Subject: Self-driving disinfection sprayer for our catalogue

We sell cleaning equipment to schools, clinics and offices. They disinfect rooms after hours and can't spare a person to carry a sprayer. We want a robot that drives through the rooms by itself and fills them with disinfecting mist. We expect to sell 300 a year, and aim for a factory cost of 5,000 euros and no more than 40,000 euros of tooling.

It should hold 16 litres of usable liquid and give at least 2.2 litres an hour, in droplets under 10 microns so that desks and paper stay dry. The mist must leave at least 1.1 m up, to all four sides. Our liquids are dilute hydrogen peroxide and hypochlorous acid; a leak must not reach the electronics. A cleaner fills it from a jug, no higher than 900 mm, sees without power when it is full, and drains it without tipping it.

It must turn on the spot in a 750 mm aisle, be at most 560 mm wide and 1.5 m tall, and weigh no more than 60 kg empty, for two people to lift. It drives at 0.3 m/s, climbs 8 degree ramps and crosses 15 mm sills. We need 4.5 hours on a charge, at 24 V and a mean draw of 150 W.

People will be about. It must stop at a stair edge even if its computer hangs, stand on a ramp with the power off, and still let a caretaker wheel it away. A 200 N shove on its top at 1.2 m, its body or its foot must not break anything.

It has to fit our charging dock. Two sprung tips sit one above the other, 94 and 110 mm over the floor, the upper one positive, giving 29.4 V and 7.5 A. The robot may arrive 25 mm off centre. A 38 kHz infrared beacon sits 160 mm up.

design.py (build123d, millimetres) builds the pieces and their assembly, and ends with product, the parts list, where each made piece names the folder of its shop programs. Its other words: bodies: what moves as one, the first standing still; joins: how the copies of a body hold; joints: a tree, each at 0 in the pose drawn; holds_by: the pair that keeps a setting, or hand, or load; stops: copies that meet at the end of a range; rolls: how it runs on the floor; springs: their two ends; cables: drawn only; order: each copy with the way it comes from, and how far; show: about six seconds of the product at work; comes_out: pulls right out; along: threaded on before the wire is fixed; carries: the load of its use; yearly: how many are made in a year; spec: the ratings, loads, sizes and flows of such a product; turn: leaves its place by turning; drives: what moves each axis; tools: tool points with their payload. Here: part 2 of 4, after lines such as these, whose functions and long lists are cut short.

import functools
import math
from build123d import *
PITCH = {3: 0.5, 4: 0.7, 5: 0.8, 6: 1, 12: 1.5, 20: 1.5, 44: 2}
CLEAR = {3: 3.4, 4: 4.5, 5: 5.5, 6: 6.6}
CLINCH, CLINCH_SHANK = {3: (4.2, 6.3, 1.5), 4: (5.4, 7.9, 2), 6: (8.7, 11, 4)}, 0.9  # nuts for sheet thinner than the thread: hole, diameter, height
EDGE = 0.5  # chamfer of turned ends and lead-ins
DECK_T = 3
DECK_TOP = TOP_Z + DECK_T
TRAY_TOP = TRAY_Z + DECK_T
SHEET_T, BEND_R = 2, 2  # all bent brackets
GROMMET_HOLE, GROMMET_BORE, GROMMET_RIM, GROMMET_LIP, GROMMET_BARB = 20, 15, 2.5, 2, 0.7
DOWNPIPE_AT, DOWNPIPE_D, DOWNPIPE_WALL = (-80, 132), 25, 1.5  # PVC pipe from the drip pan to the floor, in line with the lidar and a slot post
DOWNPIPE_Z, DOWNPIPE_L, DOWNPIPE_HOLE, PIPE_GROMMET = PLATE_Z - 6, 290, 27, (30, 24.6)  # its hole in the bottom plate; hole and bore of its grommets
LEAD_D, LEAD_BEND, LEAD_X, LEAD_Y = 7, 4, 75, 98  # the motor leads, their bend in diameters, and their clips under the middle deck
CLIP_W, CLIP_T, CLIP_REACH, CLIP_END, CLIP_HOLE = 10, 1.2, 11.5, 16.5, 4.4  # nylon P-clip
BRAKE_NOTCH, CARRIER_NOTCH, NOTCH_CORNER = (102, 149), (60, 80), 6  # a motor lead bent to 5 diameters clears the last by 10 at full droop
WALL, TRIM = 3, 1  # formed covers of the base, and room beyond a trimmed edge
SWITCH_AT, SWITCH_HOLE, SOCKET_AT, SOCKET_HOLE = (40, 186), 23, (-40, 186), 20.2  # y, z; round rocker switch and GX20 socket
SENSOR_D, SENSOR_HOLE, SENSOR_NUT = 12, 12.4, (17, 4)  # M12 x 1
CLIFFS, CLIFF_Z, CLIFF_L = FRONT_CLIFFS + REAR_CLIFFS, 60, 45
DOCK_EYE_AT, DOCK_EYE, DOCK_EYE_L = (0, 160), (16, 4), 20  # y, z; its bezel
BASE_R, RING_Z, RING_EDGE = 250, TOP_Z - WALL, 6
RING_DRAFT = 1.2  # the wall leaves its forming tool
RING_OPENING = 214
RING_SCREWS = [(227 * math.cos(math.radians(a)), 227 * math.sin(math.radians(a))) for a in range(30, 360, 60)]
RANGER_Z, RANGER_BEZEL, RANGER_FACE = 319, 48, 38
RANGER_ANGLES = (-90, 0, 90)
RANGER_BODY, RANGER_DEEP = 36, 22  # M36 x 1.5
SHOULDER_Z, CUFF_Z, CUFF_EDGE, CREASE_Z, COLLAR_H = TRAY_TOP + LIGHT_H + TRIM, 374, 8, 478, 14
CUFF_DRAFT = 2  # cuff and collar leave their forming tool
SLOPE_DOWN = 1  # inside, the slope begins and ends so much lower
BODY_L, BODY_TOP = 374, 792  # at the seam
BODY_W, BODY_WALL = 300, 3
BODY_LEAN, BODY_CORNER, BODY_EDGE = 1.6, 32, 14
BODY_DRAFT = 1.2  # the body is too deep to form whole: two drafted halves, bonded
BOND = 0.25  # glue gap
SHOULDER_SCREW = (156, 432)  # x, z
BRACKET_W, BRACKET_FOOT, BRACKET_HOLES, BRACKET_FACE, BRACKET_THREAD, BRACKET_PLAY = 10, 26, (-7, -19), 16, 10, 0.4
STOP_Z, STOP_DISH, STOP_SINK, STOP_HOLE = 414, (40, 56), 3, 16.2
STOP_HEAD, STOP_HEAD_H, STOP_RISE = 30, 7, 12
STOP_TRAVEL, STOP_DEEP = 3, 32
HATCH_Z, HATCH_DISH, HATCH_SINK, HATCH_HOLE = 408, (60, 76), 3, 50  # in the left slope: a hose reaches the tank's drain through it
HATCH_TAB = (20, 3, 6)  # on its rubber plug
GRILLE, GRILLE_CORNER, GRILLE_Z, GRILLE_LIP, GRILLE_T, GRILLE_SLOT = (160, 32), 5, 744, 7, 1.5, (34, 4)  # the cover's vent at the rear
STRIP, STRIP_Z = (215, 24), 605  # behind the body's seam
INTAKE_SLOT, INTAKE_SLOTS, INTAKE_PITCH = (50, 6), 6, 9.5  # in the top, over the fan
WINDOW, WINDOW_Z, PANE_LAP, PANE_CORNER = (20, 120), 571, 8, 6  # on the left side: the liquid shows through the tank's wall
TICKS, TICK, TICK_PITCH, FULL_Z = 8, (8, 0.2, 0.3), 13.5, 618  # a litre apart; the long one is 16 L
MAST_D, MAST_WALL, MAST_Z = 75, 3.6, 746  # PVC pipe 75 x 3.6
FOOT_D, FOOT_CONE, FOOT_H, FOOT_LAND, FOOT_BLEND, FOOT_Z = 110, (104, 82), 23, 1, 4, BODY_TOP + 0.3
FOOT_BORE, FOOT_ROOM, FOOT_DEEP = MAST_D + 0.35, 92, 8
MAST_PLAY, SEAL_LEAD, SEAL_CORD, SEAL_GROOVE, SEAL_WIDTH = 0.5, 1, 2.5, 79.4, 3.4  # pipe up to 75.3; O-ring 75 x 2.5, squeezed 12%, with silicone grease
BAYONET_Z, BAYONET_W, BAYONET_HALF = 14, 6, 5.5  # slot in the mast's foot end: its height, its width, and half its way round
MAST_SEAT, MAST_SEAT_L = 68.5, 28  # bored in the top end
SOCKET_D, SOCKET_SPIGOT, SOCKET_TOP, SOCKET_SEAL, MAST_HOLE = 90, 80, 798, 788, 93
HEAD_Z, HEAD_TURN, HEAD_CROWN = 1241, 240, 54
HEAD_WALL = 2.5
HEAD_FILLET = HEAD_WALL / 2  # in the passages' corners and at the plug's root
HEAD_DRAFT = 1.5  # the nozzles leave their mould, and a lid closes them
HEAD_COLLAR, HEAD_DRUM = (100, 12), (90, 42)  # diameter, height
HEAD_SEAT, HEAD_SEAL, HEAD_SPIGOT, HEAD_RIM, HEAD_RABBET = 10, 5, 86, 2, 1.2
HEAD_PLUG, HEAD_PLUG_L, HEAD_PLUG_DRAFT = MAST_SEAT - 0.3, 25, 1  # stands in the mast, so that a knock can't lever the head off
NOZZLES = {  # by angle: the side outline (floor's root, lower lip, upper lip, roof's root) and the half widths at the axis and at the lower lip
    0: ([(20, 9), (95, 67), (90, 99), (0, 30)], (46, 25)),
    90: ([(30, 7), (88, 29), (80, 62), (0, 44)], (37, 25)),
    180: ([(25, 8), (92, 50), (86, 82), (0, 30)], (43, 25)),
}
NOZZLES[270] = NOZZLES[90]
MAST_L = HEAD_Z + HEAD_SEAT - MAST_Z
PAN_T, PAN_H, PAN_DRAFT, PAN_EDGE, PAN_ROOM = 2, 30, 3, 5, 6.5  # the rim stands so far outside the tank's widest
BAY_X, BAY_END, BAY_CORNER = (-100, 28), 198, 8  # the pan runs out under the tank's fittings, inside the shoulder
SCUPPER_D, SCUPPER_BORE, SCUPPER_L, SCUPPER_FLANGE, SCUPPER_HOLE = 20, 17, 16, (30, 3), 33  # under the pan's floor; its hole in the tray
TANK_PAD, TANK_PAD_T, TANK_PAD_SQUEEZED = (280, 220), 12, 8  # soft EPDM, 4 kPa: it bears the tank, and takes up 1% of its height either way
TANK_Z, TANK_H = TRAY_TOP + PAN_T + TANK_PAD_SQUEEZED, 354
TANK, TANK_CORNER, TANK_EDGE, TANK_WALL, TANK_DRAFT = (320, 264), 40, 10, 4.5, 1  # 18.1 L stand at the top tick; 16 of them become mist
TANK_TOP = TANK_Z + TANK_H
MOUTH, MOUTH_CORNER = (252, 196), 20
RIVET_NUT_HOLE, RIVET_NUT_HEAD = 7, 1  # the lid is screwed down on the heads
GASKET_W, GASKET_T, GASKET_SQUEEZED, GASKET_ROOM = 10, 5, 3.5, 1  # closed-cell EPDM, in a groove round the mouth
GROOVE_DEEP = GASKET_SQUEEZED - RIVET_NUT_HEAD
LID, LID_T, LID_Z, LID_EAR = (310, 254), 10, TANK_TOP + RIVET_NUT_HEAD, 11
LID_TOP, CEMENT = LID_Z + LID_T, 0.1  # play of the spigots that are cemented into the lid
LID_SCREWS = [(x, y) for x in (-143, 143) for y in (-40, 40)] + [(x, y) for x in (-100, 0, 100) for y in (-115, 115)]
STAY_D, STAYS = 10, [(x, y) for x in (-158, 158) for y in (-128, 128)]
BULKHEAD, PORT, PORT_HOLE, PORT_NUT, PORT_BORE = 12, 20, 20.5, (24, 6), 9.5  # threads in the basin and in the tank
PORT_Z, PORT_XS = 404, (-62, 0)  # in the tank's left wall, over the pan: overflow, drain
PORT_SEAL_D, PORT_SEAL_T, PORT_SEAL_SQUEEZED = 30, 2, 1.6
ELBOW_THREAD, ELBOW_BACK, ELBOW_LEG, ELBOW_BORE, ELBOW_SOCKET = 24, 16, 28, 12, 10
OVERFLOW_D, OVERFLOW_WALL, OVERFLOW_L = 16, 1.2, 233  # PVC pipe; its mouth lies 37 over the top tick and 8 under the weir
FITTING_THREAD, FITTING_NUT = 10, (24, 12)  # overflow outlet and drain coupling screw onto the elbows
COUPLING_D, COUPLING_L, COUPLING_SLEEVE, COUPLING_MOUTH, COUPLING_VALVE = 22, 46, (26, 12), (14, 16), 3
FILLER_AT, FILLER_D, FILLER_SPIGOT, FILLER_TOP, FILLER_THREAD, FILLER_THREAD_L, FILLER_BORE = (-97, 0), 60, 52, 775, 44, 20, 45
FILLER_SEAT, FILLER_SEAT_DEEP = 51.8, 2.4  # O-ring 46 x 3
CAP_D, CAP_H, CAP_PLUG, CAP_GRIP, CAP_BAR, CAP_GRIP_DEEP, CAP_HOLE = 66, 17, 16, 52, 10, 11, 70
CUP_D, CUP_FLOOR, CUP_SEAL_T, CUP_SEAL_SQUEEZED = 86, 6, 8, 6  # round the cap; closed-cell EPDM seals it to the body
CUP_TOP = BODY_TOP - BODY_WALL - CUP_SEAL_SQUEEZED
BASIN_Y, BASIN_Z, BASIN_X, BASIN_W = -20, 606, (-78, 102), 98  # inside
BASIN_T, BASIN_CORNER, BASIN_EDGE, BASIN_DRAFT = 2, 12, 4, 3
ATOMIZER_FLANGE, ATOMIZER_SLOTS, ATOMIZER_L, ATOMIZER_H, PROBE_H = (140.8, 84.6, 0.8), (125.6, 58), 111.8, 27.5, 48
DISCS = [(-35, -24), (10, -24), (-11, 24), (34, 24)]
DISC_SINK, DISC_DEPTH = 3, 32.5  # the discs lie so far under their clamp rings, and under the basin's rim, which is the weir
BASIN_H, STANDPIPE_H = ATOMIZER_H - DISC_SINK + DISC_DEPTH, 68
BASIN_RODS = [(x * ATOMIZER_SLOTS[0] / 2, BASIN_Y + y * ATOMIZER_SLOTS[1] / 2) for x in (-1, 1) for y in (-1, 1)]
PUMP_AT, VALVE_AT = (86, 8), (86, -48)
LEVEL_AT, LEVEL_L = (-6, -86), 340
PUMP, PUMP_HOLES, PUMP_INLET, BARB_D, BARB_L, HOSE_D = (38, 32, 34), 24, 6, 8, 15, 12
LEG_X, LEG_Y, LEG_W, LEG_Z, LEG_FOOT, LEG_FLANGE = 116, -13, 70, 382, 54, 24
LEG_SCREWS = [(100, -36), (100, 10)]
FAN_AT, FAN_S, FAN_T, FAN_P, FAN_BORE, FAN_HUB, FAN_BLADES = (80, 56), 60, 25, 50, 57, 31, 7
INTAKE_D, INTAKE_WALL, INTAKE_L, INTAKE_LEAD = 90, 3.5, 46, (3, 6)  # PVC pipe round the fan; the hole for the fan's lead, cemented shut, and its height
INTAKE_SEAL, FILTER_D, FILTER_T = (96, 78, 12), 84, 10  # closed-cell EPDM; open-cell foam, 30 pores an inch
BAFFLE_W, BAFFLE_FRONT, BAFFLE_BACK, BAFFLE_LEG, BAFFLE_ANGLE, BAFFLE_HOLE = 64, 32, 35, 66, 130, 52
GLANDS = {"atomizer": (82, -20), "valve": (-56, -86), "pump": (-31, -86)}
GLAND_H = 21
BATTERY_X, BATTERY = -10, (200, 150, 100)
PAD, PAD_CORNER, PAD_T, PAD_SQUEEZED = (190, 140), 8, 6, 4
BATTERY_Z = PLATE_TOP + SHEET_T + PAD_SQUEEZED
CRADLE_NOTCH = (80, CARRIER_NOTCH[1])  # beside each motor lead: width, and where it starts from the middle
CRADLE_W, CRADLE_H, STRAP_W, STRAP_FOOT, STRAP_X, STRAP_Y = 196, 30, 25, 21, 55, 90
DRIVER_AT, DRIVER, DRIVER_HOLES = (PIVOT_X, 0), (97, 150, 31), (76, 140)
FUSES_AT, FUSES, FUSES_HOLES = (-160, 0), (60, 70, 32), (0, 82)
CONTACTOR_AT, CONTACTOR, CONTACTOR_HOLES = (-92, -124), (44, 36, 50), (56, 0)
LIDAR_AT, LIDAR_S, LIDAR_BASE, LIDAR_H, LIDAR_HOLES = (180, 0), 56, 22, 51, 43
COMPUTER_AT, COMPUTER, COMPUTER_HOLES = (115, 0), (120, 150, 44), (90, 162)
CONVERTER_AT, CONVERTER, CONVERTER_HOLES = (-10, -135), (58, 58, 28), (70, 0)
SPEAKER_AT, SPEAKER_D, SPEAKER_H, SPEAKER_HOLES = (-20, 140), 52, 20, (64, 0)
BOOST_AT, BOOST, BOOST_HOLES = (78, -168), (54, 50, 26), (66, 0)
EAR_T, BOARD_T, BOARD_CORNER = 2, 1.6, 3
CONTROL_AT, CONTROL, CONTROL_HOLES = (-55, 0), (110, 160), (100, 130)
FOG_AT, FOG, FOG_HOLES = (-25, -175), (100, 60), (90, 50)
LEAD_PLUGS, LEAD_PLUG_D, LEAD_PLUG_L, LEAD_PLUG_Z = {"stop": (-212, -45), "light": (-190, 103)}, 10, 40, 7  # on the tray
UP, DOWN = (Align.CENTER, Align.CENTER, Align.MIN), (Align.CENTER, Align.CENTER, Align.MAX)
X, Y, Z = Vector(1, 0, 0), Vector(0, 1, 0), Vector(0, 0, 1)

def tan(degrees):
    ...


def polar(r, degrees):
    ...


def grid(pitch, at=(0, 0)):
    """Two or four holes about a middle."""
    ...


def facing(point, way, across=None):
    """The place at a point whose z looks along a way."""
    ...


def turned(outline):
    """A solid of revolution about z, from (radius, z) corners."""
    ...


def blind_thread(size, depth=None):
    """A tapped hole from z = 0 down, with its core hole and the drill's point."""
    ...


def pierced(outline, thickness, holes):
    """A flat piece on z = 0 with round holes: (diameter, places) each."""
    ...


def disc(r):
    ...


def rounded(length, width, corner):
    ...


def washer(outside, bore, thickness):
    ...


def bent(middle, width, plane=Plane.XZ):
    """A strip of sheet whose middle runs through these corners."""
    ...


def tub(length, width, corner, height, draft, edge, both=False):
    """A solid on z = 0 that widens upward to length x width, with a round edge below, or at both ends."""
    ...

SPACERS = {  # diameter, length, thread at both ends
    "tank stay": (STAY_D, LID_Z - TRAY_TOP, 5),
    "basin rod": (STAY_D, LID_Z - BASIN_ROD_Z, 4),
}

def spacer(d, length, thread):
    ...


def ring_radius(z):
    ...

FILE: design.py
def ring_drum(inset, top):
    floor = RING_Z + inset
    with BuildPart() as drum:
        with Locations((0, 0, floor)):
            Cone(ring_radius(floor) - inset, ring_radius(top) - inset, top - floor, align=UP)
        fillet(drum.edges().filter_by(GeomType.CIRCLE).sort_by(Axis.Z)[0], RING_EDGE - inset)
    return drum.part


def on_ring(angle, z):
    return facing((*polar(ring_radius(z), angle), z), (*polar(1, angle), -tan(RING_DRAFT)), (*polar(1, angle + 90), 0))


RING_HOLES = [(RANGER_BODY + 0.5, on_ring(a, RANGER_Z)) for a in RANGER_ANGLES]


def make_ring():
    with BuildPart() as ring:
        add(ring_drum(0, TRAY_TOP - TRIM))
        add(ring_drum(WALL, TRAY_TOP + 5), mode=Mode.SUBTRACT)
        with Locations((0, 0, RING_Z)):
            Cylinder(RING_OPENING, 4 * WALL, mode=Mode.SUBTRACT)
            with Locations(*RING_SCREWS):
                Cylinder(CLEAR[4] / 2, 4 * WALL, mode=Mode.SUBTRACT)
        for d, place in RING_HOLES:
            with Locations(place):
                Cylinder(d / 2, 4 * WALL, mode=Mode.SUBTRACT)
    return ring.part


# ================ Shoulder and body: drawn at their height on the robot ================

def body_half_length(z):
    return BODY_L / 2 - (z - CREASE_Z) * tan(BODY_LEAN)


def body_plan(z, inset):
    """The body's level section: its ends run to a slight ridge at the seam."""
    ridge, side = body_half_length(z) - inset, BODY_W / 2 - inset
    corner = ridge - side * tan(BODY_DRAFT)
    with BuildSketch() as plan:
        Polygon((ridge, 0), (corner, side), (-corner, side), (-ridge, 0), (-corner, -side), (corner, -side), align=None)
        fillet([v for v in plan.vertices() if abs(v.Y) > 1], BODY_EDGE - inset)
    return plan.sketch


COLLAR_IN, CUFF_R = BODY_WALL + BOND, BASE_R - (CUFF_Z - SHOULDER_Z) * tan(CUFF_DRAFT)
STOP_WAY = Vector(CUFF_Z - CREASE_Z, 0, CUFF_R - BODY_L / 2 + COLLAR_IN).normalized()
STOP_SEAT = Vector(-CUFF_R + (STOP_Z - CUFF_Z) * STOP_WAY.Z / -STOP_WAY.X, 0, STOP_Z) - STOP_WAY * STOP_SINK
STOP_PLACE = facing(STOP_SEAT, STOP_WAY, Y)
HATCH_WAY = Vector(0, CREASE_Z - CUFF_Z, CUFF_R - BODY_W / 2 + COLLAR_IN).normalized()
HATCH_PLACE = facing(Vector(0, CUFF_R - (HATCH_Z - CUFF_Z) * HATCH_WAY.Z / HATCH_WAY.Y, HATCH_Z) - HATCH_WAY * HATCH_SINK, HATCH_WAY, X)
DISHES = [(STOP_PLACE, STOP_DISH, STOP_SINK), (HATCH_PLACE, HATCH_DISH, HATCH_SINK)]


@functools.cache
def shoulder_solid(inside, foot, top):
    """A round cuff that flows into the body's section, and a collar that the body is bonded over; with dishes for the stop button and the drain's hatch."""
    wall, drop = (WALL, SLOPE_DOWN) if inside else (0, 0)
    with BuildPart() as solid:
        levels = [(z, disc(BASE_R - wall - (z - SHOULDER_Z) * tan(CUFF_DRAFT))) for z in (foot, CUFF_Z - drop)]
        levels += [(z, body_plan(z, COLLAR_IN + wall + (z - CREASE_Z) * tan(CUFF_DRAFT))) for z in (CREASE_Z - drop, top)]
        loft([Plane.XY.offset(z) * plan for z, plan in levels], ruled=True)
        fillet(solid.edges().filter_by_position(Axis.Z, CUFF_Z - 2 * SLOPE_DOWN, CUFF_Z + SLOPE_DOWN), CUFF_EDGE - wall)
        for place, (floor, rim), sink in DISHES:
            with Locations(place * Pos(0, 0, -wall)):
                Cone(floor / 2 + wall / 6, rim + wall / 6, sink * (2 * rim - floor) / (rim - floor), align=UP, mode=Mode.SUBTRACT)
    return solid.part


# Four screws stand square to the slope, each over a bracket on the tray.
SLOPE_POINT, SLOPE_WAY = shoulder_solid(False, SHOULDER_Z, CREASE_Z + COLLAR_H).find_intersection_points(Axis((SHOULDER_SCREW[0], BASE_R, SHOULDER_SCREW[1]), -Y))[0]
QUARTERS = [(i, k) for i in (-1, 1) for k in (-1, 1)]
SHOULDER_SCREWS = [facing((i * SLOPE_POINT.X, k * SLOPE_POINT.Y, SLOPE_POINT.Z), (i * SLOPE_WAY.X, k * SLOPE_WAY.Y, SLOPE_WAY.Z)) for i, k in QUARTERS]
BRACKETS = [facing((i * SLOPE_POINT.X, k * SLOPE_POINT.Y, TRAY_TOP), Z, (i * SLOPE_WAY.X, k * SLOPE_WAY.Y, 0)) for i, k in QUARTERS]
BRACKET_LEAN = math.degrees(math.asin(SLOPE_WAY.Z))
BRACKET_SCREWS = [tuple((place * Pos(x, 0)).position)[:2] for place in BRACKETS for x in BRACKET_HOLES]


def make_shoulder():
    with BuildPart() as shoulder:
        add(shoulder_solid(False, SHOULDER_Z, CREASE_Z + COLLAR_H))
        add(shoulder_solid(True, SHOULDER_Z - 8, CREASE_Z + COLLAR_H + 8), mode=Mode.SUBTRACT)
        for d, places in SHOULDER_HOLES:
            with Locations(*places):
                Cylinder(d / 2, 3 * WALL, mode=Mode.SUBTRACT)
    return shoulder.part


SHOULDER_HOLES = [(CLEAR[4], SHOULDER_SCREWS), (STOP_HOLE, [STOP_PLACE]), (HATCH_HOLE, [HATCH_PLACE])]


BRACKET_SEAT = Pos(0, 0, SHOULDER_SCREW[1] - TRAY_TOP) * Rot(0, 90 - BRACKET_LEAN, 0) * Pos(0, 0, -WALL - BRACKET_PLAY)  # its x runs down the slope


def bracket_outline():
    low, high = [(BRACKET_SEAT * Pos(side * BRACKET_FACE / 2, 0)).position for side in (1, -1)]
    with BuildSketch(Plane.XZ) as outline:
        Polygon((-BRACKET_FOOT, 0), (low.X, 0), (low.X, low.Z), (high.X, high.Z), (-BRACKET_FOOT, high.Z), align=None)
    return outline.sketch


def make_shoulder_bracket():
    """The head of the shoulder's screw lies over the origin; the hollow wall bears on the edges of the sloping face."""
    with BuildPart() as bracket:
        extrude(bracket_outline(), amount=BRACKET_W / 2, both=True)
        with Locations(BRACKET_SEAT):
            Cylinder(4 / 2, BRACKET_THREAD, align=DOWN, mode=Mode.SUBTRACT)
            Hole((4 - PITCH[4]) / 2)
        with Locations(*[facing((x, 0, 0), -Z) for x in BRACKET_HOLES]):
            add(blind_thread(5), mode=Mode.SUBTRACT)
    return bracket.part


@functools.cache
def body_solid(side, inset, past=0):
    """One half of the body as a solid, closed some way below the crease; past carries it on beyond the seam."""
    foot = CREASE_Z - BODY_CORNER - 4
    with BuildPart() as solid:
        for y in (-past, BODY_W / 2 - inset):
            less = inset + y * tan(BODY_DRAFT)
            low, high = foot + less, BODY_TOP - less
            with BuildSketch(Plane.XZ.offset(-side * y)) as outline:
                Polygon(*[(s * (body_half_length(z) - less), z) for s, z in ((1, low), (1, high), (-1, high), (-1, low))], align=None)
                fillet(outline.vertices(), BODY_CORNER - less)
        loft(ruled=True)
        fillet(solid.edges().group_by(Axis.Y)[-1 if side > 0 else 0], BODY_EDGE - inset)
    return solid.part


def grille_prism(grow):
    with BuildPart() as prism:
        with BuildSketch(Plane.YZ.offset(-BODY_L / 4)):
            with Locations((0, GRILLE_Z)):
                RectangleRounded(GRILLE[0] + 2 * grow, GRILLE[1] + 2 * grow, GRILLE_CORNER + grow)
        extrude(amount=-BODY_L / 2)
    return prism.part


BODY_HOLES = [(MAST_HOLE, (0, 0)), (CAP_HOLE, FILLER_AT)]


def body_half(side):
    with BuildPart() as half:
        add(body_solid(side, 0))
        add(body_solid(side, BODY_WALL, 8), mode=Mode.SUBTRACT)
        split(bisect_by=Plane.XY.offset(CREASE_Z))
        split(bisect_by=Plane((0, side * BOND / 2, 0), z_dir=(0, side, 0)))
        for d, at in BODY_HOLES:
            with Locations((*at, BODY_TOP)):
                Cylinder(d / 2, 20, mode=Mode.SUBTRACT)
        add(grille_prism(0), mode=Mode.SUBTRACT)
    return half.part


def make_right_body():
    return body_half(-1)


INTAKE_SLOT_PLACES = [(FAN_AT[0], FAN_AT[1] + (k - (INTAKE_SLOTS - 1) / 2) * INTAKE_PITCH) for k in range(INTAKE_SLOTS)]


def level_window():
    with BuildSketch(Plane.XZ.offset(-BODY_W / 2)) as window:
        with Locations((0, WINDOW_Z)):
            RectangleRounded(*WINDOW, PANE_CORNER)
    return window.sketch


def make_left_body():
    with BuildPart() as half:
        add(body_half(1))
        extrude(level_window(), amount=2 * BODY_WALL, both=True, mode=Mode.SUBTRACT)
        with BuildSketch(Plane.XY.offset(BODY_TOP)):
            with Locations(*INTAKE_SLOT_PLACES):
                SlotOverall(*INTAKE_SLOT)
        extrude(amount=-3 * BODY_WALL, mode=Mode.SUBTRACT)
    return half.part


PANE = (WINDOW[0] + 2 * PANE_LAP, WINDOW[1] + 2 * PANE_LAP)
PANE_TICKS = [(FULL_Z - WINDOW_Z - k * TICK_PITCH, TICK[0] if k else WINDOW[0]) for k in range(TICKS)]  # height and length


def make_level_pane():
    with BuildPart() as pane:
        extrude(rounded(*PANE, PANE_CORNER), amount=SHEET_T)
        for height, length in PANE_TICKS:
            with Locations((0, height, SHEET_T)):
                Box(length, *TICK[1:], align=DOWN, mode=Mode.SUBTRACT)
    return pane.part


def make_seam_strip():
    return pierced(rounded(*STRIP, 3), SHEET_T, [])


def make_air_grille():
    """A slotted plug with a lip that follows the rear of the body."""
    with BuildPart() as half:
        add(body_solid(1, -GRILLE_T) & grille_prism(GRILLE_LIP))
        add(body_solid(1, 0, 8), mode=Mode.SUBTRACT)
        add((body_solid(1, -GRILLE_T / 2) & grille_prism(-0.3)) - body_solid(1, BODY_WALL + 1, 8))
        with BuildSketch(Plane.YZ):
            with Locations((GRILLE[0] / 4 - 1, GRILLE_Z)):
                with GridLocations(GRILLE_SLOT[0] + 4, 2 * GRILLE_SLOT[1], 2, 3):
                    SlotOverall(*GRILLE_SLOT)
        extrude(amount=-BODY_L, mode=Mode.SUBTRACT)
        mirror(about=Plane.XZ)
    return half.part


# ================ Mast and head ================

BAYONET_TURN = math.degrees(math.asin(BAYONET_HALF / (MAST_D / 2 - MAST_WALL / 2)))
BAYONET = [(-BAYONET_HALF, -BAYONET_W), (-BAYONET_HALF, BAYONET_Z), (BAYONET_HALF, BAYONET_Z)]  # x and z of the slot's middle line
MAST_PIN = facing((0, SOCKET_D / 2, MAST_Z + BAYONET_Z - LID_Z), Y)  # on the socket


def make_mast():
    """Pushed into its socket and turned, it locks on the socket's pin."""
    with BuildPart() as mast:
        Cylinder(MAST_D / 2, MAST_L, align=UP)
        chamfer(mast.edges().filter_by(GeomType.CIRCLE), SEAL_LEAD)
        Hole(MAST_D / 2 - MAST_WALL)
        with Locations((0, 0, MAST_L)):
            Cylinder(MAST_SEAT / 2, MAST_SEAT_L, align=DOWN, mode=Mode.SUBTRACT)
        chamfer(mast.edges().group_by(Axis.Z)[-1].sort_by(SortBy.RADIUS)[0], SEAL_LEAD)  # clears the fillet of the head's plug
        with BuildSketch(Plane.XZ):
            for a, b in zip(BAYONET, BAYONET[1:]):
                SlotCenterPoint((Vector(a) + Vector(b)) / 2, b, BAYONET_W)
        extrude(amount=-MAST_D, mode=Mode.SUBTRACT)
    return mast.part


def foot_outline():
    """Radius and height of the foot's outside, from its bore to its rim."""
    corners = [(FOOT_BORE / 2, FOOT_H), (FOOT_CONE[1] / 2, FOOT_H), (FOOT_CONE[0] / 2, FOOT_LAND), (FOOT_D / 2, FOOT_LAND)]
    with BuildLine() as outline:
        FilletPolyline(*corners, radius=FOOT_BLEND)
    return outline.line


def make_mast_foot():
    """A hollow cone on the mast that covers the socket, rounded at the top and blended into its rim."""
    bore, room = FOOT_BORE / 2, FOOT_ROOM / 2
    outside = foot_outline()
    with BuildPart() as foot:
        with BuildSketch(Plane.XZ):
            with BuildLine():
                add(outside)
                Polyline((FOOT_D / 2, FOOT_LAND), (FOOT_D / 2, 0), (room, 0), (room, FOOT_DEEP), (bore + EDGE, FOOT_DEEP), (bore, FOOT_DEEP + EDGE), (bore, FOOT_H))
            make_face()
        revolve(axis=Axis.Z)
    return foot.part


def make_mast_socket():
    """Cemented into the lid; the mast stands on its ledge, inside an O-ring."""
    top, ledge, seal = SOCKET_TOP - LID_Z, MAST_Z - LID_Z, SOCKET_SEAL - LID_Z
    spigot, bore, throat = (SOCKET_SPIGOT - CEMENT) / 2, (MAST_D + MAST_PLAY) / 2, MAST_D / 2 - MAST_WALL
    with BuildPart() as socket:
        add(turned([(throat, 0), (spigot - EDGE, 0), (spigot, EDGE), (spigot, LID_T), (SOCKET_D / 2, LID_T), (SOCKET_D / 2, top - EDGE), (SOCKET_D / 2 - EDGE, top),
                    (bore + SEAL_LEAD, top), (bore, top - SEAL_LEAD), (bore, ledge), (throat, ledge)]))
        with Locations((0, 0, seal)):
            Cylinder(SEAL_GROOVE / 2, SEAL_WIDTH, mode=Mode.SUBTRACT)
        with Locations(MAST_PIN):
            Cylinder(5 / 2, SOCKET_D / 4, align=DOWN, mode=Mode.SUBTRACT)
    return socket.part


def along(a, b, x):
    """The height at x of the line through two points."""
    return a[1] + (x - a[0]) * (b[1] - a[1]) / (b[0] - a[0])


HEAD_ROOM = 130  # beyond all nozzles


def trough(outline, widths, inset, past=0):
    """A nozzle along +x without its roof; with inset the passage inside it, rounded along its floor, which past runs on out of the mouth."""
    root, low, high, back = outline
    lift = inset * math.hypot(low[0] - root[0], low[1] - root[1]) / (low[0] - root[0])
    floor = [(x, along(root, low, x) + lift) for x in (0, low[0] + past)]
    lean = (high[0] - low[0]) / (high[1] - low[1])
    with BuildPart() as duct:
        for x in (0, HEAD_ROOM):
            half = [(along((0, widths[0]), (low[0], widths[1]), x) - inset + (z - along(back, high, x)) * tan(HEAD_DRAFT), z) for z in (0, HEAD_ROOM)]
            with BuildSketch(Plane.YZ.offset(x)):
                Polygon(*half, *[(-y, z) for y, z in half[::-1]], align=None)
        loft(ruled=True)
        with BuildSketch(Plane.XZ):
            Polygon(*floor, (low[0] + past + (HEAD_ROOM - low[1]) * lean, HEAD_ROOM), (0, HEAD_ROOM), align=None)
        extrude(amount=HEAD_ROOM, both=True, mode=Mode.INTERSECT)
        split(bisect_by=Plane.XY.offset(HEAD_COLLAR[1] + inset))
        if inset:
            floors = duct.faces().filter_by(lambda face: face.normal_at().Z < -0.5)
            fillet(floors.edges().filter_by(lambda edge: abs(edge.tangent_at().X) > 0.5), HEAD_FILLET)
    return duct.part


def head_solid(inset, past=0):
    """Drum and nozzles, open to the sky."""
    foot, r = HEAD_COLLAR[1] + inset, HEAD_DRUM[0] / 2 - inset
    with BuildPart() as solid:
        add(turned([(0, foot), (r, foot), (r + (HEAD_DRUM[1] - foot) * tan(HEAD_DRAFT), HEAD_DRUM[1]), (0, HEAD_DRUM[1])]))
        if inset:
            fillet(solid.edges().group_by(Axis.Z)[0], HEAD_FILLET)
        for angle, shape in NOZZLES.items():
            add(trough(*shape, inset, past), rotation=(0, 0, angle))
    return solid.part


def above_roof(drop):
    """All that lies over the head's crown and roofs, let down by drop."""
    with BuildPart() as sky:
        with Locations((0, 0, HEAD_CROWN - drop)):
            Box(2 * HEAD_ROOM, 2 * HEAD_ROOM, HEAD_ROOM, align=UP)
        for angle, ((_, _, high, back), _) in NOZZLES.items():
            way = Rot(0, 0, angle) * facing((0, 0, back[1] - drop), (back[1] - high[1], 0, high[0]))
            split(bisect_by=Plane(way))
    return sky.part


def head_cone(r, top):
    """A drafted core of the head's plug, which has this radius at the mast's end."""
    return turned([(0, HEAD_SEAT - HEAD_PLUG_L), *[(r + z * tan(HEAD_PLUG_DRAFT), HEAD_SEAT + z) for z in (-HEAD_PLUG_L, top)], (0, HEAD_SEAT + top)])


def head_throat():
    return head_cone(HEAD_PLUG / 2 - HEAD_WALL, HEAD_COLLAR[1])


def head_well():
    """The hollow of the spigot, round the throat."""
    with BuildPart() as well:
        with Locations((0, 0, HEAD_SEAT + HEAD_WALL)):
            Cylinder((HEAD_SPIGOT - CEMENT) / 2 - HEAD_WALL, HEAD_COLLAR[1] - HEAD_SEAT, align=UP)
        fillet(well.edges().group_by(Axis.Z)[0], HEAD_FILLET)
    return well.part


def make_fog_head():
    """The steeper nozzles throw the fog far, the two low ones near. What settles inside runs back into the mast."""
    spigot, foot = (HEAD_SPIGOT - CEMENT) / 2, HEAD_COLLAR[1]
    with BuildPart() as head:
        add(head_solid(0))
        add([above_roof(HEAD_RIM), head_solid(HEAD_WALL, 5)], mode=Mode.SUBTRACT)
        with Locations((0, 0, HEAD_SEAT)):
            Cylinder(spigot, foot - HEAD_SEAT, align=UP)
        add(head_cone(HEAD_PLUG / 2, 0))
        chamfer(head.edges().group_by(Axis.Z)[0], EDGE)
        fillet(head.edges().filter_by_position(Axis.Z, HEAD_SEAT - EDGE, HEAD_SEAT + EDGE).sort_by(SortBy.RADIUS)[0], HEAD_FILLET)
        add([head_throat(), head_well()], mode=Mode.SUBTRACT)
    return head.part


def head_plan(inset):
    """The roofs from above."""
    with BuildSketch() as plan:
        for angle, ((_, low, high, _), widths) in NOZZLES.items():
            root, tip = widths[0] - inset, along((0, widths[0]), (low[0], widths[1]), high[0]) - inset
            Polygon((0, -root), (high[0], -tip), (high[0], tip), (0, root), align=None, rotation=angle)
    return plan.sketch


def make_head_lid():
    """Roofs all four nozzles; a step under it drops between their walls."""
    with BuildPart() as lid:
        for inset, drop in ((0, HEAD_RIM), (HEAD_WALL + BOND, HEAD_RIM + HEAD_RABBET)):
            add(extrude(head_plan(inset), amount=HEAD_ROOM, mode=Mode.PRIVATE) & above_roof(drop))
        add(above_roof(0), mode=Mode.SUBTRACT)
    return lid.part


def make_head_collar():
    """Cemented under the head; it grips the mast by an O-ring."""
    (d, height), bore = HEAD_COLLAR, (MAST_D + MAST_PLAY) / 2
    with BuildPart() as collar:
        add(turned([(bore + SEAL_LEAD, 0), (d / 2 - EDGE, 0), (d / 2, EDGE), (d / 2, height), (HEAD_SPIGOT / 2, height), (HEAD_SPIGOT / 2, HEAD_SEAT), (bore, HEAD_SEAT), (bore, SEAL_LEAD)]))
        with Locations((0, 0, HEAD_SEAL)):
            Cylinder(SEAL_GROOVE / 2, SEAL_WIDTH, mode=Mode.SUBTRACT)
    return collar.part


def o_ring(bore, cord):
    with BuildPart() as ring:
        Torus((bore + cord) / 2, cord / 2)
    return ring.part


def make_mast_seal():
    return o_ring(MAST_D, SEAL_CORD)


# ================ Tank ================

def pan_plan(inset):
    """The drip pan and its bay from above, so far inside their rim."""
    grow = PAN_ROOM - inset
    with BuildSketch() as plan:
        RectangleRounded(TANK[0] + 2 * grow, TANK[1] + 2 * grow, TANK_CORNER + grow)
        with Locations((sum(BAY_X) / 2, 0)):
            Rectangle(BAY_X[1] - BAY_X[0] - 2 * inset, BAY_END - inset, align=(Align.CENTER, Align.MIN))
        fillet(plan.vertices().sort_by(Axis.Y)[-2:], BAY_CORNER - inset)
        fillet(plan.vertices().filter_by(lambda v: 0 < v.Y < TANK[1] / 2 + PAN_ROOM + 1 and abs(v.X) < TANK[0] / 2 - TANK_CORNER - 1), BAY_CORNER + inset)
    return plan.sketch


def pan_solid(inset, height):
    """The drip pan, its underside on z = 0, or with inset its inside."""
    plans = [Plane.XY.offset(z) * pan_plan(inset + (PAN_H - z) * tan(PAN_DRAFT)) for z in (inset, height)]
    with BuildPart() as solid:
        loft(plans, ruled=True)
        fillet(solid.edges().group_by(Axis.Z)[0], PAN_EDGE - inset)
    return solid.part


def make_drip_pan():
    """Every joint of the tank lies over it; what it catches leaves by the scupper in its floor."""
    with BuildPart() as pan:
        add(pan_solid(0, PAN_H))
        add(pan_solid(PAN_T, PAN_H + 5), mode=Mode.SUBTRACT)
        with Locations(DOWNPIPE_AT):
            Hole(SCUPPER_D / 2)
    return pan.part


def make_scupper():
    """Cemented under the pan on z = 0, flush with its floor. Its tail hangs in the downpipe, so the fog module lifts off without a joint to open."""
    bore, spigot, tail, (flange, thick) = SCUPPER_BORE / 2, (SCUPPER_D - CEMENT) / 2, SCUPPER_D / 2, SCUPPER_FLANGE
    return turned([(bore, PAN_T), (spigot, PAN_T), (spigot, 0), (flange / 2, 0), (flange / 2, -thick), (tail, -thick), (tail, EDGE - SCUPPER_L), (tail - EDGE, -SCUPPER_L), (bore, -SCUPPER_L)])


def pipe(d, wall, length):
    with BuildPart() as tube:
        Cylinder(d / 2, length, align=UP)
        chamfer(tube.edges().filter_by(GeomType.CIRCLE), EDGE)
        Hole(d / 2 - wall)
    return tube.part


def make_downpipe():
    """In one length past both decks and the bottom plate; it drips between the tracks of wheel and castor."""
    return pipe(DOWNPIPE_D, DOWNPIPE_WALL, DOWNPIPE_L)


def make_tank_pad():
    return pierced(rounded(*TANK_PAD, PAD_CORNER), TANK_PAD_T, [])


def tank_solid(inset):
    with BuildPart() as solid:
        with Locations((0, 0, inset)):
            add(tub(TANK[0] - 2 * inset, TANK[1] - 2 * inset, TANK_CORNER - inset, TANK_H - 2 * inset, TANK_DRAFT, TANK_EDGE - inset, both=True))
    return solid.part


TANK_PORTS = [facing((x, TANK[1] / 2 - (TANK_TOP - PORT_Z) * tan(TANK_DRAFT), PORT_Z - TANK_Z), (0, 1, -tan(TANK_DRAFT)), -X) for x in PORT_XS]  # on the wall's outside


def make_tank():
    with BuildPart() as tank:
        add(tank_solid(0))
        add(tank_solid(TANK_WALL), mode=Mode.SUBTRACT)
        with BuildSketch(Plane.XY.offset(TANK_H)):
            RectangleRounded(*MOUTH, MOUTH_CORNER)
            with Locations(*LID_SCREWS):
                Circle(RIVET_NUT_HOLE / 2)
        extrude(amount=-2 * TANK_WALL, mode=Mode.SUBTRACT)
        with Locations(*TANK_PORTS):
            Cylinder(PORT_HOLE / 2, 4 * TANK_WALL, mode=Mode.SUBTRACT)
    return tank.part


def make_overflow_pipe():
    return pipe(OVERFLOW_D, OVERFLOW_WALL, OVERFLOW_L)


def round_mouth(grow):
    """Length, width and corner of a line so far outside the tank's mouth."""
    return MOUTH[0] + 2 * grow, MOUTH[1] + 2 * grow, MOUTH_CORNER + grow


def gasket_band(room):
    with BuildSketch() as band:
        RectangleRounded(*round_mouth(GASKET_W + room))
        RectangleRounded(*round_mouth(-room), mode=Mode.SUBTRACT)
    return band.sketch


def make_lid_gasket():
    return pierced(gasket_band(0), GASKET_T, [])


FAN_SCREWS = grid((FAN_P, FAN_P), FAN_AT)
LID_BORES = [(SOCKET_SPIGOT, [(0, 0)]), (FILLER_SPIGOT, [FILLER_AT]), (FAN_BORE - 3, [FAN_AT])]
LID_DRILLED = [(CLEAR[5], LID_SCREWS + STAYS), (CLEAR[4], BASIN_RODS + LEG_SCREWS + FAN_SCREWS)]

LID_TAPPED = [*GLANDS.values(), LEVEL_AT]  # M12 x 1.5


def lid_outline():
    with BuildSketch() as outline:
        Rectangle(*LID)
        with Locations(*STAYS):
            Circle(LID_EAR)
        fillet([v for v in outline.vertices() if abs(abs(v.X) - LID[0] / 2) < 0.01 or abs(abs(v.Y) - LID[1] / 2) < 0.01], 8)
    return outline.sketch


def make_tank_lid():
    with BuildPart() as lid:
        add(pierced(lid_outline(), LID_T, [*LID_BORES, *LID_DRILLED, (12, LID_TAPPED)]))
        extrude(gasket_band(GASKET_ROOM), amount=GROOVE_DEEP, mode=Mode.SUBTRACT)
    return lid.part


def make_tank_stay():
    return spacer(*SPACERS["tank stay"])


def make_filler_neck():
    """Its cup leads what is poured beside the mouth into the tank."""
    top, rim, spigot = FILLER_TOP - LID_Z, CUP_TOP - LID_Z, (FILLER_SPIGOT - CEMENT) / 2
    return turned([(FILLER_BORE / 2, 0), (spigot - EDGE, 0), (spigot, EDGE), (spigot, LID_T), (FILLER_D / 2, LID_T), (FILLER_D / 2, top - CUP_FLOOR),
                   (CUP_D / 2, top - CUP_FLOOR), (CUP_D / 2, rim), (CAP_HOLE / 2, rim), (CAP_HOLE / 2, top),
                   (FILLER_SEAT / 2, top), (FILLER_SEAT / 2, top - FILLER_SEAT_DEEP), (FILLER_THREAD / 2, top - FILLER_SEAT_DEEP),
                   (FILLER_THREAD / 2, top - FILLER_THREAD_L), (FILLER_BORE / 2, top - FILLER_THREAD_L)])


def make_cup_seal():
    """At its free thickness; cup and body squeeze it by a quarter at the seam, and by 36% at the sides."""
    return washer(CUP_D, CAP_HOLE, CUP_SEAL_T)


CAP_RELIEF, CAP_NECK, CAP_LEAD, CAP_EDGE = 5, 41, 1.5, 1


def make_filler_cap():
    """Lies flush in the body's top; two hollows leave a bar to turn it by. The underside of its head is z = 0."""
    r = FILLER_THREAD / 2
    with BuildPart() as cap:
        add(turned([(0, -CAP_PLUG), (r - CAP_LEAD, -CAP_PLUG), (r, CAP_LEAD - CAP_PLUG), (r, -CAP_RELIEF), (CAP_NECK / 2, -CAP_RELIEF), (CAP_NECK / 2, 0),
                    (CAP_D / 2, 0), (CAP_D / 2, CAP_H - CAP_EDGE), (CAP_D / 2 - CAP_EDGE, CAP_H), (0, CAP_H)]))
        with BuildSketch(Plane.XY.offset(CAP_H)):
            add(cap_hollows())
        extrude(amount=-CAP_GRIP_DEEP, mode=Mode.SUBTRACT)
    return cap.part


def cap_hollows():
    with BuildSketch() as hollows:
        Circle(CAP_GRIP / 2)
        Rectangle(CAP_GRIP, CAP_BAR, mode=Mode.SUBTRACT)
        fillet([v for v in hollows.vertices() if abs(abs(v.Y) - CAP_BAR / 2) < 0.01], 5)
    return hollows.sketch


def make_cap_seal():
    return o_ring(FILLER_THREAD + 2, 3)


def basin_solid(grow, height):
    """The basin's inside from its floor at z = 0, or with grow its outside."""
    wide = grow + height * tan(BASIN_DRAFT)
    with BuildPart() as solid:
        with Locations((sum(BASIN_X) / 2, BASIN_Y, -grow)):
            add(tub(BASIN_X[1] - BASIN_X[0] + 2 * wide, BASIN_W + 2 * wide, BASIN_CORNER + wide, height + grow, BASIN_DRAFT, BASIN_EDGE + grow))
    return solid.part


BASIN_HOLES = [(CLEAR[4], BASIN_RODS), (BULKHEAD + 0.2, [PUMP_AT, VALVE_AT])]


def make_basin():
    with BuildPart() as basin:
        add(basin_solid(BASIN_T, BASIN_H))
        add(basin_solid(0, BASIN_H + 5), mode=Mode.SUBTRACT)
        for d, places in BASIN_HOLES:
            with Locations(*places):
                Hole(d / 2)
    return basin.part


def make_basin_rod():
    return spacer(*SPACERS["basin rod"])


PUMP_SCREWS = grid((PUMP_HOLES, 0), PUMP_AT)


def leg_strip():
    web, low, high = LEG_X - SHEET_T / 2, LEG_Z + SHEET_T / 2, LID_Z - SHEET_T / 2
    return [(LEG_X - LEG_FOOT, low), (web, low), (web, high), (LEG_X - LEG_FLANGE, high)], LEG_W, Plane.XZ.offset(-LEG_Y)


def make_pump_leg():
    """Hangs from the lid and holds the pump just over the tank's floor. Drawn at its place on the robot."""
    with BuildPart() as leg:
        add(bent(*leg_strip()))
        for d, places, z in ((CLINCH[4][0], LEG_SCREWS, LID_Z - SHEET_T), (CLEAR[4], PUMP_SCREWS, LEG_Z)):
            with Locations(*[(x, y, z + SHEET_T / 2) for x, y in places]):
                Cylinder(d / 2, SHEET_T, mode=Mode.SUBTRACT)
    return leg.part


INTAKE_HOLE = facing((0, -INTAKE_D / 2, INTAKE_LEAD[1]), -Y)


def make_intake_pipe():
    """Cemented on the lid and sealed to the body's top: the fan draws from outside, and the tank can't vent or spill into the cover."""
    with BuildPart() as intake:
        add(pipe(INTAKE_D, INTAKE_WALL, INTAKE_L))
        with Locations(INTAKE_HOLE):
            Cylinder(INTAKE_LEAD[0] / 2, 3 * INTAKE_WALL, mode=Mode.SUBTRACT)
    return intake.part


def make_intake_seal():
    """At its free thickness; the pipe squeezes it by 27 to 42%."""
    return washer(*INTAKE_SEAL)


def make_air_filter():
    return pierced(disc(FILTER_D / 2), FILTER_T, [])


def baffle_strip():
    corner = BAFFLE_BACK + (BEND_R + SHEET_T / 2) * tan(BAFFLE_ANGLE / 2)
    reach, drop = polar(BAFFLE_LEG, -BAFFLE_ANGLE)
    return [(-BAFFLE_FRONT, -SHEET_T / 2), (corner, -SHEET_T / 2), (corner + reach, drop - SHEET_T / 2)], BAFFLE_W, Plane.YZ


def make_air_baffle():
    """Under the fan, its top on z = 0: it turns the air over the basin and keeps splashes out of the fan."""
    with BuildPart() as baffle:
        add(bent(*baffle_strip()))
        Cylinder(BAFFLE_HOLE / 2, SHEET_T, align=DOWN, mode=Mode.SUBTRACT)
        with GridLocations(FAN_P, FAN_P, 2, 2):
            Cylinder(CLINCH[4][0] / 2, SHEET_T, align=DOWN, mode=Mode.SUBTRACT)
    return baffle.part


# ================ Battery holder and boards ================

CRADLE_L, STRAP_SPAN = BATTERY[0] + 2 * (BEND_R + 0.5), BATTERY[1] + 2 * BEND_R  # inside
STRAP_H = PAD_SQUEEZED + BATTERY[2]


def cradle_strip():
    end = CRADLE_L / 2 + SHEET_T / 2
    return [(-end, CRADLE_H), (-end, SHEET_T / 2), (end, SHEET_T / 2), (end, CRADLE_H)], CRADLE_W, Plane.XZ


def cradle_notches():
    with BuildSketch() as notches:
        with GridLocations(0, 2 * CRADLE_NOTCH[1] + CRADLE_W, 1, 2):
            RectangleRounded(CRADLE_NOTCH[0], CRADLE_W, NOTCH_CORNER)
    return notches.sketch


def make_battery_cradle():
    with BuildPart() as cradle:
        add(bent(*cradle_strip()))
        extrude(cradle_notches(), amount=SHEET_T, mode=Mode.SUBTRACT)
        with GridLocations(2 * STRAP_X, 2 * STRAP_Y, 2, 2):
            Hole(CLEAR[5] / 2)
    return cradle.part


def strap_strip():
    leg, low, high = STRAP_SPAN / 2 + SHEET_T / 2, SHEET_T / 2, STRAP_H + SHEET_T / 2
    toe = STRAP_SPAN / 2 + STRAP_FOOT
    return [(-toe, low), (-leg, low), (-leg, high), (leg, high), (leg, low), (toe, low)], STRAP_W, Plane.YZ


def make_battery_strap():
    with BuildPart() as strap:
        add(bent(*strap_strip()))
        with Locations((0, -STRAP_Y), (0, STRAP_Y)):
            Hole(CLEAR[5] / 2)
    return strap.part


def make_battery_pad():
    return pierced(rounded(*PAD, PAD_CORNER), PAD_T, [])


def make_control_board():
    return pierced(rounded(*CONTROL, BOARD_CORNER), BOARD_T, [(3.2, grid(CONTROL_HOLES))])


def make_fog_board():
    return pierced(rounded(*FOG, BOARD_CORNER), BOARD_T, [(3.2, grid(FOG_HOLES))])


# ================ Bought units ================

PLUG, PLUG_H = (12, 9), 5  # a keyed plug in its socket
BATTERY_PLUGS = {"plus": -8, "minus": 8, "dock plus": -40, "dock minus": 40, "charger": -58}  # along y on the rear face
BATTERY_PLUG_Z = 165
DRIVER_PLUGS = {"plus": (-30, -36), "minus": (-30, -22), "can": (-30, 40), "right motor": (-10, -60), "left motor": (-10, 60)}
FUSES_PLUGS = {"plus": (20, -8), "minus": (20, 8), "drive": (2, -27), "fog": (-18, -27), "logic": (-18, 27), "release": (-18, 14), "drive return": (16, 26), "fog return": (-13, 2), "logic return": (-4, -12)}
CONTACTOR_PLUGS = {"drive in": (-14, -10), "fog in": (-14, 10), "drive out": (14, -10), "fog out": (14, 10), "coil": (0, 0)}
CONVERTER_PLUGS = {"in": (-15, 15), "out": (15, 15)}
BOOST_PLUGS = {"in": (-15, 0), "out": (4, 14)}
COMPUTER_PLUGS, COMPUTER_PLUG_Z = {"power": -50, "host": -20, "lidar": 5, "speaker": 50}, 326  # along y on the rear face


def hexagon(across, z, height):
    with BuildPart() as prism:
        with BuildSketch(Plane.XY.offset(z)):
            RegularPolygon(across / 2, 6, major_radius=False)
        extrude(amount=height)
    return prism.part


def ring_nut(thread, across, height):
    with BuildPart() as nut:
        add(hexagon(across, 0, height))
        Hole(thread / 2)
    return nut.part


def cased(size, holes, plugs, fins=0):
    """An electric unit on a flange, with fins along x and its plugs on top."""
    length, width, height = size
    ears = (holes[0] + 12 if holes[0] else 14, holes[1] + 10 if holes[1] else 14)
    with BuildPart() as unit:
        extrude(rounded(length, width, 3), amount=height)
        extrude(rounded(*ears, 3), amount=EAR_T)
        with Locations(*grid(holes)):
            Cylinder(5, height, align=UP, mode=Mode.SUBTRACT)
            Cylinder(5, EAR_T, align=UP)
            Hole(CLEAR[4] / 2)
        if fins:
            with Locations((0, 0, height)):
                with GridLocations(0, 6, 1, fins):
                    Box(length, 3, 6, align=DOWN, mode=Mode.SUBTRACT)
        for at in plugs:
            with Locations((*at, height - 6)):
                Box(*PLUG, PLUG_H + 6, align=UP)
    return unit.part


def make_servo_driver():
    return cased(DRIVER, DRIVER_HOLES, DRIVER_PLUGS.values(), 17)


def make_fuse_block():
    return cased(FUSES, FUSES_HOLES, FUSES_PLUGS.values())


def make_contactor():
    return cased(CONTACTOR, CONTACTOR_HOLES, CONTACTOR_PLUGS.values())


def make_converter():
    return cased(CONVERTER, CONVERTER_HOLES, CONVERTER_PLUGS.values(), 8)


def make_boost_converter():
    return cased(BOOST, BOOST_HOLES, BOOST_PLUGS.values(), 7)


def make_computer():
    with BuildPart() as computer:
        add(cased(COMPUTER, COMPUTER_HOLES, [], 22))
        with Locations(*[facing((-COMPUTER[0] / 2, y, COMPUTER_PLUG_Z - DECK_TOP), -X, Y) for y in COMPUTER_PLUGS.values()]):
            Box(*PLUG, PLUG_H, align=UP)
        with Locations(facing((COMPUTER[0] / 2 - 40, -COMPUTER[1] / 2, 28), -Y)):
            Cylinder(4.5, 50, align=UP)  # Wi-Fi aerial
    return computer.part


def make_battery():
    with BuildPart() as battery:
        Box(*BATTERY, align=UP)
        fillet(battery.edges(), 4)
        with Locations(*[facing((-BATTERY[0] / 2, y, BATTERY_PLUG_Z - BATTERY_Z), -X, Y) for y in BATTERY_PLUGS.values()]):
            Box(*PLUG, PLUG_H, align=UP)
    return battery.part


def make_speaker():
    """Faces down."""
    with BuildPart() as speaker:
        add(turned([(0, 8), (SPEAKER_D / 2 - 5, 1), (SPEAKER_D / 2 - 5, 0), (SPEAKER_D / 2, 0), (SPEAKER_D / 2, 4), (14, 12), (14, SPEAKER_H), (0, SPEAKER_H)]))
        with BuildSketch():
            SlotCenterToCenter(SPEAKER_HOLES[0], 12)
            Circle(SPEAKER_D / 2 - 5, mode=Mode.SUBTRACT)
            with Locations(*grid(SPEAKER_HOLES)):
                Circle(CLEAR[4] / 2, mode=Mode.SUBTRACT)
        extrude(amount=EAR_T)
    return speaker.part


def make_lidar_base():
    with BuildPart() as base:
        extrude(rounded(LIDAR_S, LIDAR_S, 9), amount=LIDAR_BASE - 0.5)
        Cylinder(6, LIDAR_BASE + 8, align=UP)  # spindle
        with GridLocations(LIDAR_HOLES, LIDAR_HOLES, 2, 2):
            Cylinder(3 / 2, 7, align=UP, mode=Mode.SUBTRACT)
    return base.part


def make_lidar_head():
    with BuildPart() as head:
        Cylinder(LIDAR_S / 2 - 1, LIDAR_H - LIDAR_BASE, align=UP)
        fillet(head.edges().group_by(Axis.Z)[-1], 2)
        Cylinder(6.05, 8, align=UP, mode=Mode.SUBTRACT)
        with Locations(*[facing((LIDAR_S / 2 - 1, y, 15), X) for y in (-7, 7)]):
            Cylinder(5.5, 8, mode=Mode.SUBTRACT)  # sender and receiver
    return head.part


def make_ranger():
    with BuildPart() as ranger:
        Cylinder(RANGER_BEZEL / 2, 3, align=UP)
        fillet(ranger.edges().group_by(Axis.Z)[-1], 1.5)
        Cylinder(RANGER_FACE / 2, 3, align=UP, mode=Mode.SUBTRACT)
        Cylinder(RANGER_FACE / 2, 0.5, align=UP)
        Cylinder(RANGER_BODY / 2, RANGER_DEEP, align=DOWN)
    return ranger.part


def make_ranger_face():
    with BuildPart() as face:
        with Locations((0, 0, 0.5)):
            Cylinder(RANGER_FACE / 2, 2, align=UP)
        with Locations((0, 0, 2.5)):
            for r, count in ((0, 1), (4, 6), (8, 12), (12, 18)):  # perforated screen
                with PolarLocations(r, count):
                    Cylinder(1.2, 1.5, align=DOWN, mode=Mode.SUBTRACT)
    return face.part


RANGER_NUT = 45
RANGER_NUT_Z = -WALL - round((RANGER_NUT / 2) ** 2 / (2 * (BASE_R - WALL)), 2)  # its rim meets the hollow of the ring


def make_ranger_nut():
    return washer(RANGER_NUT, RANGER_BODY, 5)


def make_cliff_sensor():
    """Looks down from z = 0."""
    r = SENSOR_D / 2
    return turned([(0, 0.5), (r - 1.5, 0.5), (r - 1.5, 0), (r, 0), (r, CLIFF_L - 8), (r - 1, CLIFF_L - 8), (r - 1, CLIFF_L), (0, CLIFF_L)])


def make_dock_receiver():
    with BuildPart() as receiver:
        Cylinder(DOCK_EYE[0] / 2, DOCK_EYE[1], align=UP)
        fillet(receiver.edges().group_by(Axis.Z)[-1], 3)
        Cylinder(SENSOR_D / 2, DOCK_EYE_L, align=DOWN)
    return receiver.part


def make_sensor_nut():
    return ring_nut(SENSOR_D, *SENSOR_NUT)


def make_lead_plug():
    """A mated pair along y, in its clip on z = 0."""
    with BuildPart() as plug:
        with Locations(facing((0, 0, LEAD_PLUG_Z), Y)):
            Cylinder(LEAD_PLUG_D / 2, LEAD_PLUG_L)
            chamfer(plug.edges().filter_by(GeomType.CIRCLE), 2)
        extrude(rounded(2 * LEAD_PLUG_D, 2 * LEAD_PLUG_D, 2), amount=1.5)
        Box(LEAD_PLUG_D + 3, LEAD_PLUG_D, LEAD_PLUG_Z + 2, align=UP)
    return plug.part


def make_stop_body():
    with BuildPart() as body:
        Cylinder(12, STOP_RISE - STOP_HEAD_H - STOP_TRAVEL, align=UP)
        Cylinder(16 / 2, 12, align=DOWN)
        Cylinder(7.5, STOP_DEEP, align=DOWN)  # two opening contacts
        with Locations((0, 0, -6)):
            Cylinder(5.05, 20, align=UP, mode=Mode.SUBTRACT)
    return body.part


def make_stop_head():
    with BuildPart() as head:
        with Locations((0, 0, STOP_RISE)):
            Cylinder(STOP_HEAD / 2, STOP_HEAD_H, align=DOWN)
            fillet(head.edges().group_by(Axis.Z)[-1], 4)
            Cylinder(5, STOP_RISE + 2, align=DOWN)
    return head.part


def make_stop_nut():
    return ring_nut(16, 20, 4)


def rocker_switch(tab, tabs):
    r = SWITCH_HOLE / 2 - 0.15
    with BuildPart() as body:
        Cylinder(13, 2.2, align=UP)
        fillet(body.edges().group_by(Axis.Z)[-1], 1.1)
        Cylinder(r, 17, align=DOWN)
        with BuildSketch(Plane.XZ):  # sprung wings
            Polygon((r - 1, -0.8), (r + 0.15, -0.8), (r + 0.9, -2.9), (r - 0.2, -16), (r - 1, -16), align=None)
            mirror(about=Plane.YZ)
        extrude(amount=2.5, both=True)
        Sphere(9.8, mode=Mode.SUBTRACT)
        with Locations(*[(x, y, -16.5) for x, y in tabs]):
            Box(tab, 0.8, 8.5, align=DOWN)
    return body.part


def make_switch_body():
    return rocker_switch(6.3, grid((0, 7)))


def make_release_body():
    """Two changeover contacts."""
    return rocker_switch(4.8, grid((9, 10)) + grid((9, 0)))


def make_switch_rocker():
    with BuildPart() as rocker:
        with Locations(Rot(10, 0, 0)):
            Sphere(9.6)
            with Locations((0, 0, -4.8)):
                Box(20, 20, 10, align=DOWN, mode=Mode.SUBTRACT)
            for side, align in ((1, Align.MIN), (-1, Align.MAX)):
                with Locations(Location((0, 0, 2), (side * 10, 0, 0))):
                    Box(30, 30, 20, align=(Align.CENTER, align, Align.MIN), mode=Mode.SUBTRACT)
    return rocker.part


def make_charge_socket():
    """GX20: the panel's back lies on its flange, at z = 0."""
    with BuildPart() as socket:
        Cylinder(10, 13, align=UP)
        Cylinder(8.5, 13, align=UP, mode=Mode.SUBTRACT)
        Cylinder(12, 2.5, align=DOWN)
        Cylinder(10, 8.5, align=DOWN)
        with Locations((-5.5, 0, -2), (5.5, 0, -2), (0, 5.5, -2)):  # the third feeds the release switch
            Cylinder(1.25, 23)
    return socket.part


def make_socket_nut():
    return ring_nut(20, 23, 2)


def make_socket_cap():
    with BuildPart() as cap:
        Cylinder(13, 13, align=UP)
        fillet(cap.edges().group_by(Axis.Z)[-1], 3)
        Cylinder(10, 9, align=UP, mode=Mode.SUBTRACT)
    return cap.part


def grommet(hole, bore, panel):
    """Pushed in from above; a barb catches under the panel."""
    r, inside = hole / 2, bore / 2
    with BuildPart() as ring:
        add(turned([(inside, GROMMET_LIP), (r + GROMMET_RIM, GROMMET_LIP), (r + GROMMET_RIM, 0), (r, 0), (r, -panel), (r + GROMMET_BARB, -panel), (r - 0.8, -panel - 3), (inside, -panel - 3)]))
        fillet(ring.edges().filter_by(GeomType.CIRCLE).group_by(Axis.Z)[-1], 1)
    return ring.part


def make_grommet():
    return grommet(GROMMET_HOLE, GROMMET_BORE, DECK_T)


def make_pipe_grommet():
    return grommet(*PIPE_GROMMET, DECK_T)


def make_hatch_plug():
    """A blind grommet with a tab to pull it by."""
    with BuildPart() as plug:
        add(grommet(HATCH_HOLE, HATCH_HOLE - 2 * GROMMET_RIM, WALL))
        Cylinder(HATCH_HOLE / 2, GROMMET_LIP, align=UP)
        with Locations((0, 0, GROMMET_LIP)):
            Box(*HATCH_TAB, align=UP)
    return plug.part


def make_gland():
    with BuildPart() as gland:
        add(turned([(0, -8), (6, -8), (6, 0), (7.5, 0), (7.5, GLAND_H - 5), (5, GLAND_H), (0, GLAND_H)]))
        add(hexagon(15, 1, 4))
        add(hexagon(15, 6, 7))
        Hole(2.2)
    return gland.part


def make_rivet_nut():
    # At its length when set, without the collar that folds out behind the wall
    return turned([(2.8, RIVET_NUT_HEAD), (5, RIVET_NUT_HEAD), (5, 0), (3.45, 0), (3.45, -18), (2.5, -19), (0, -19), (0, -17), (2.5, -16), (2.5, -7), (2.8, -7)])


CLIP_GRIP = 2 * CLIP_T


def make_lead_clip():
    """Lies on z = 0; the lead runs along y, and the screw stands at +x."""
    with BuildPart() as clip:
        with BuildSketch(Plane.XZ):
            Rectangle(CLIP_END, CLIP_GRIP, align=Align.MIN)
            with Locations((0, LEAD_D / 2 + CLIP_T)):
                Circle(LEAD_D / 2 + CLIP_T)
                Circle(LEAD_D / 2, mode=Mode.SUBTRACT)
        extrude(amount=CLIP_W / 2, both=True)
        with Locations((CLIP_REACH, 0)):
            Hole(CLIP_HOLE / 2)
    return clip.part


def make_atomizer():
    length, width, flange = ATOMIZER_FLANGE
    with BuildPart() as atomizer:
        with BuildSketch():
            RectangleRounded(length, width, 9)
            with GridLocations(*ATOMIZER_SLOTS, 2, 2):
                SlotOverall(7.5, 5, mode=Mode.SUBTRACT)
        extrude(amount=flange)
        with BuildSketch(Plane.YZ):  # the top falls away to both sides, so that the fountains lean apart
            Polygon((-width / 2, 0), (width / 2, 0), (width / 2, ATOMIZER_H - 3.5), (0, ATOMIZER_H), (-width / 2, ATOMIZER_H - 3.5), align=None)
        extrude(amount=ATOMIZER_L / 2, both=True)
        with Locations(*[(x, y, ATOMIZER_H) for x, y in DISCS]):
            Cylinder(14, 4, align=DOWN)  # clamp rings
            Cylinder(8, DISC_SINK, align=DOWN, mode=Mode.SUBTRACT)  # ceramic discs
            Box(4, 28, 1, align=DOWN, mode=Mode.SUBTRACT)
        with Locations((40.3 - ATOMIZER_L / 2, 0, PROBE_H - 7)):  # dry-run probe
            Sphere(7)
            Cylinder(4.5, PROBE_H - ATOMIZER_H, align=DOWN)
        with Locations(facing((ATOMIZER_L / 2, 0, 13), X)):
            Cone(5.5, 4.5, 11, align=UP)
    return atomizer.part


def bulkhead(reach, tail):
    """Seats under a wall on z = 0, its tail down; above its thread a pipe runs on to reach."""
    with BuildPart() as fitting:
        add(hexagon(18, -4, 4))
        add(turned([(0, -4 - BARB_L), (tail / 2 - 0.5, -4 - BARB_L), (tail / 2, -2 - BARB_L), (tail / 2, 0), (BULKHEAD / 2, 0), (BULKHEAD / 2, 9), (5, 9), (5, reach), (0, reach)]))
        Hole(2.75)
    return fitting.part


def make_tank_elbow():
    """Its flange lies on z = 0 inside the tank, its leg points along y. Turned up it bears the overflow pipe; turned down it draws from the floor."""
    r = PORT / 2
    with BuildPart() as elbow:
        add(turned([(0, -ELBOW_BACK - r), (r - 2, -ELBOW_BACK - r), (r + 0.5, -ELBOW_BACK - r + 2.5), (r + 0.5, -4), (PORT_SEAL_D / 2, -4), (PORT_SEAL_D / 2, 0), (r, 0),
                    (r, ELBOW_THREAD), (0, ELBOW_THREAD)]))
        with Locations(facing((0, ELBOW_LEG, -ELBOW_BACK), Y)):
            Cylinder(r - 0.5, ELBOW_LEG, align=DOWN)
            Cylinder((OVERFLOW_D + CEMENT) / 2, ELBOW_SOCKET, align=DOWN, mode=Mode.SUBTRACT)
            Cylinder(ELBOW_BORE / 2, ELBOW_LEG + ELBOW_BORE / 2, align=DOWN, mode=Mode.SUBTRACT)
        with Locations((0, 0, ELBOW_THREAD)):
            Cylinder(PORT_BORE / 2, ELBOW_THREAD + ELBOW_BACK, align=DOWN, mode=Mode.SUBTRACT)
    return elbow.part


def make_port_seal():
    """At its free thickness."""
    return washer(PORT_SEAL_D, PORT, PORT_SEAL_T)


def make_port_nut():
    return ring_nut(PORT, *PORT_NUT)


def make_standpipe():
    return bulkhead(STANDPIPE_H, BARB_D)


def make_bulkhead_nut():
    return ring_nut(BULKHEAD, 17, 4)


def make_drain_coupling():
    """Its nut begins at z = 0 and seals on the elbow's end. Shut until a drain hose is plugged in."""
    with BuildPart() as coupling:
        add(hexagon(FITTING_NUT[0], 0, FITTING_NUT[1]))
        Cylinder(COUPLING_D / 2, COUPLING_L, align=UP)
        with Locations((0, 0, COUPLING_L)):
            Cylinder(COUPLING_SLEEVE[0] / 2, COUPLING_SLEEVE[1], align=DOWN)
            Cylinder(COUPLING_MOUTH[0] / 2, COUPLING_MOUTH[1], align=DOWN, mode=Mode.SUBTRACT)
        Cylinder(PORT / 2, FITTING_THREAD, align=UP, mode=Mode.SUBTRACT)
        Cylinder(PORT_BORE / 2, COUPLING_L - COUPLING_MOUTH[1] - COUPLING_VALVE, align=UP, mode=Mode.SUBTRACT)
    return coupling.part
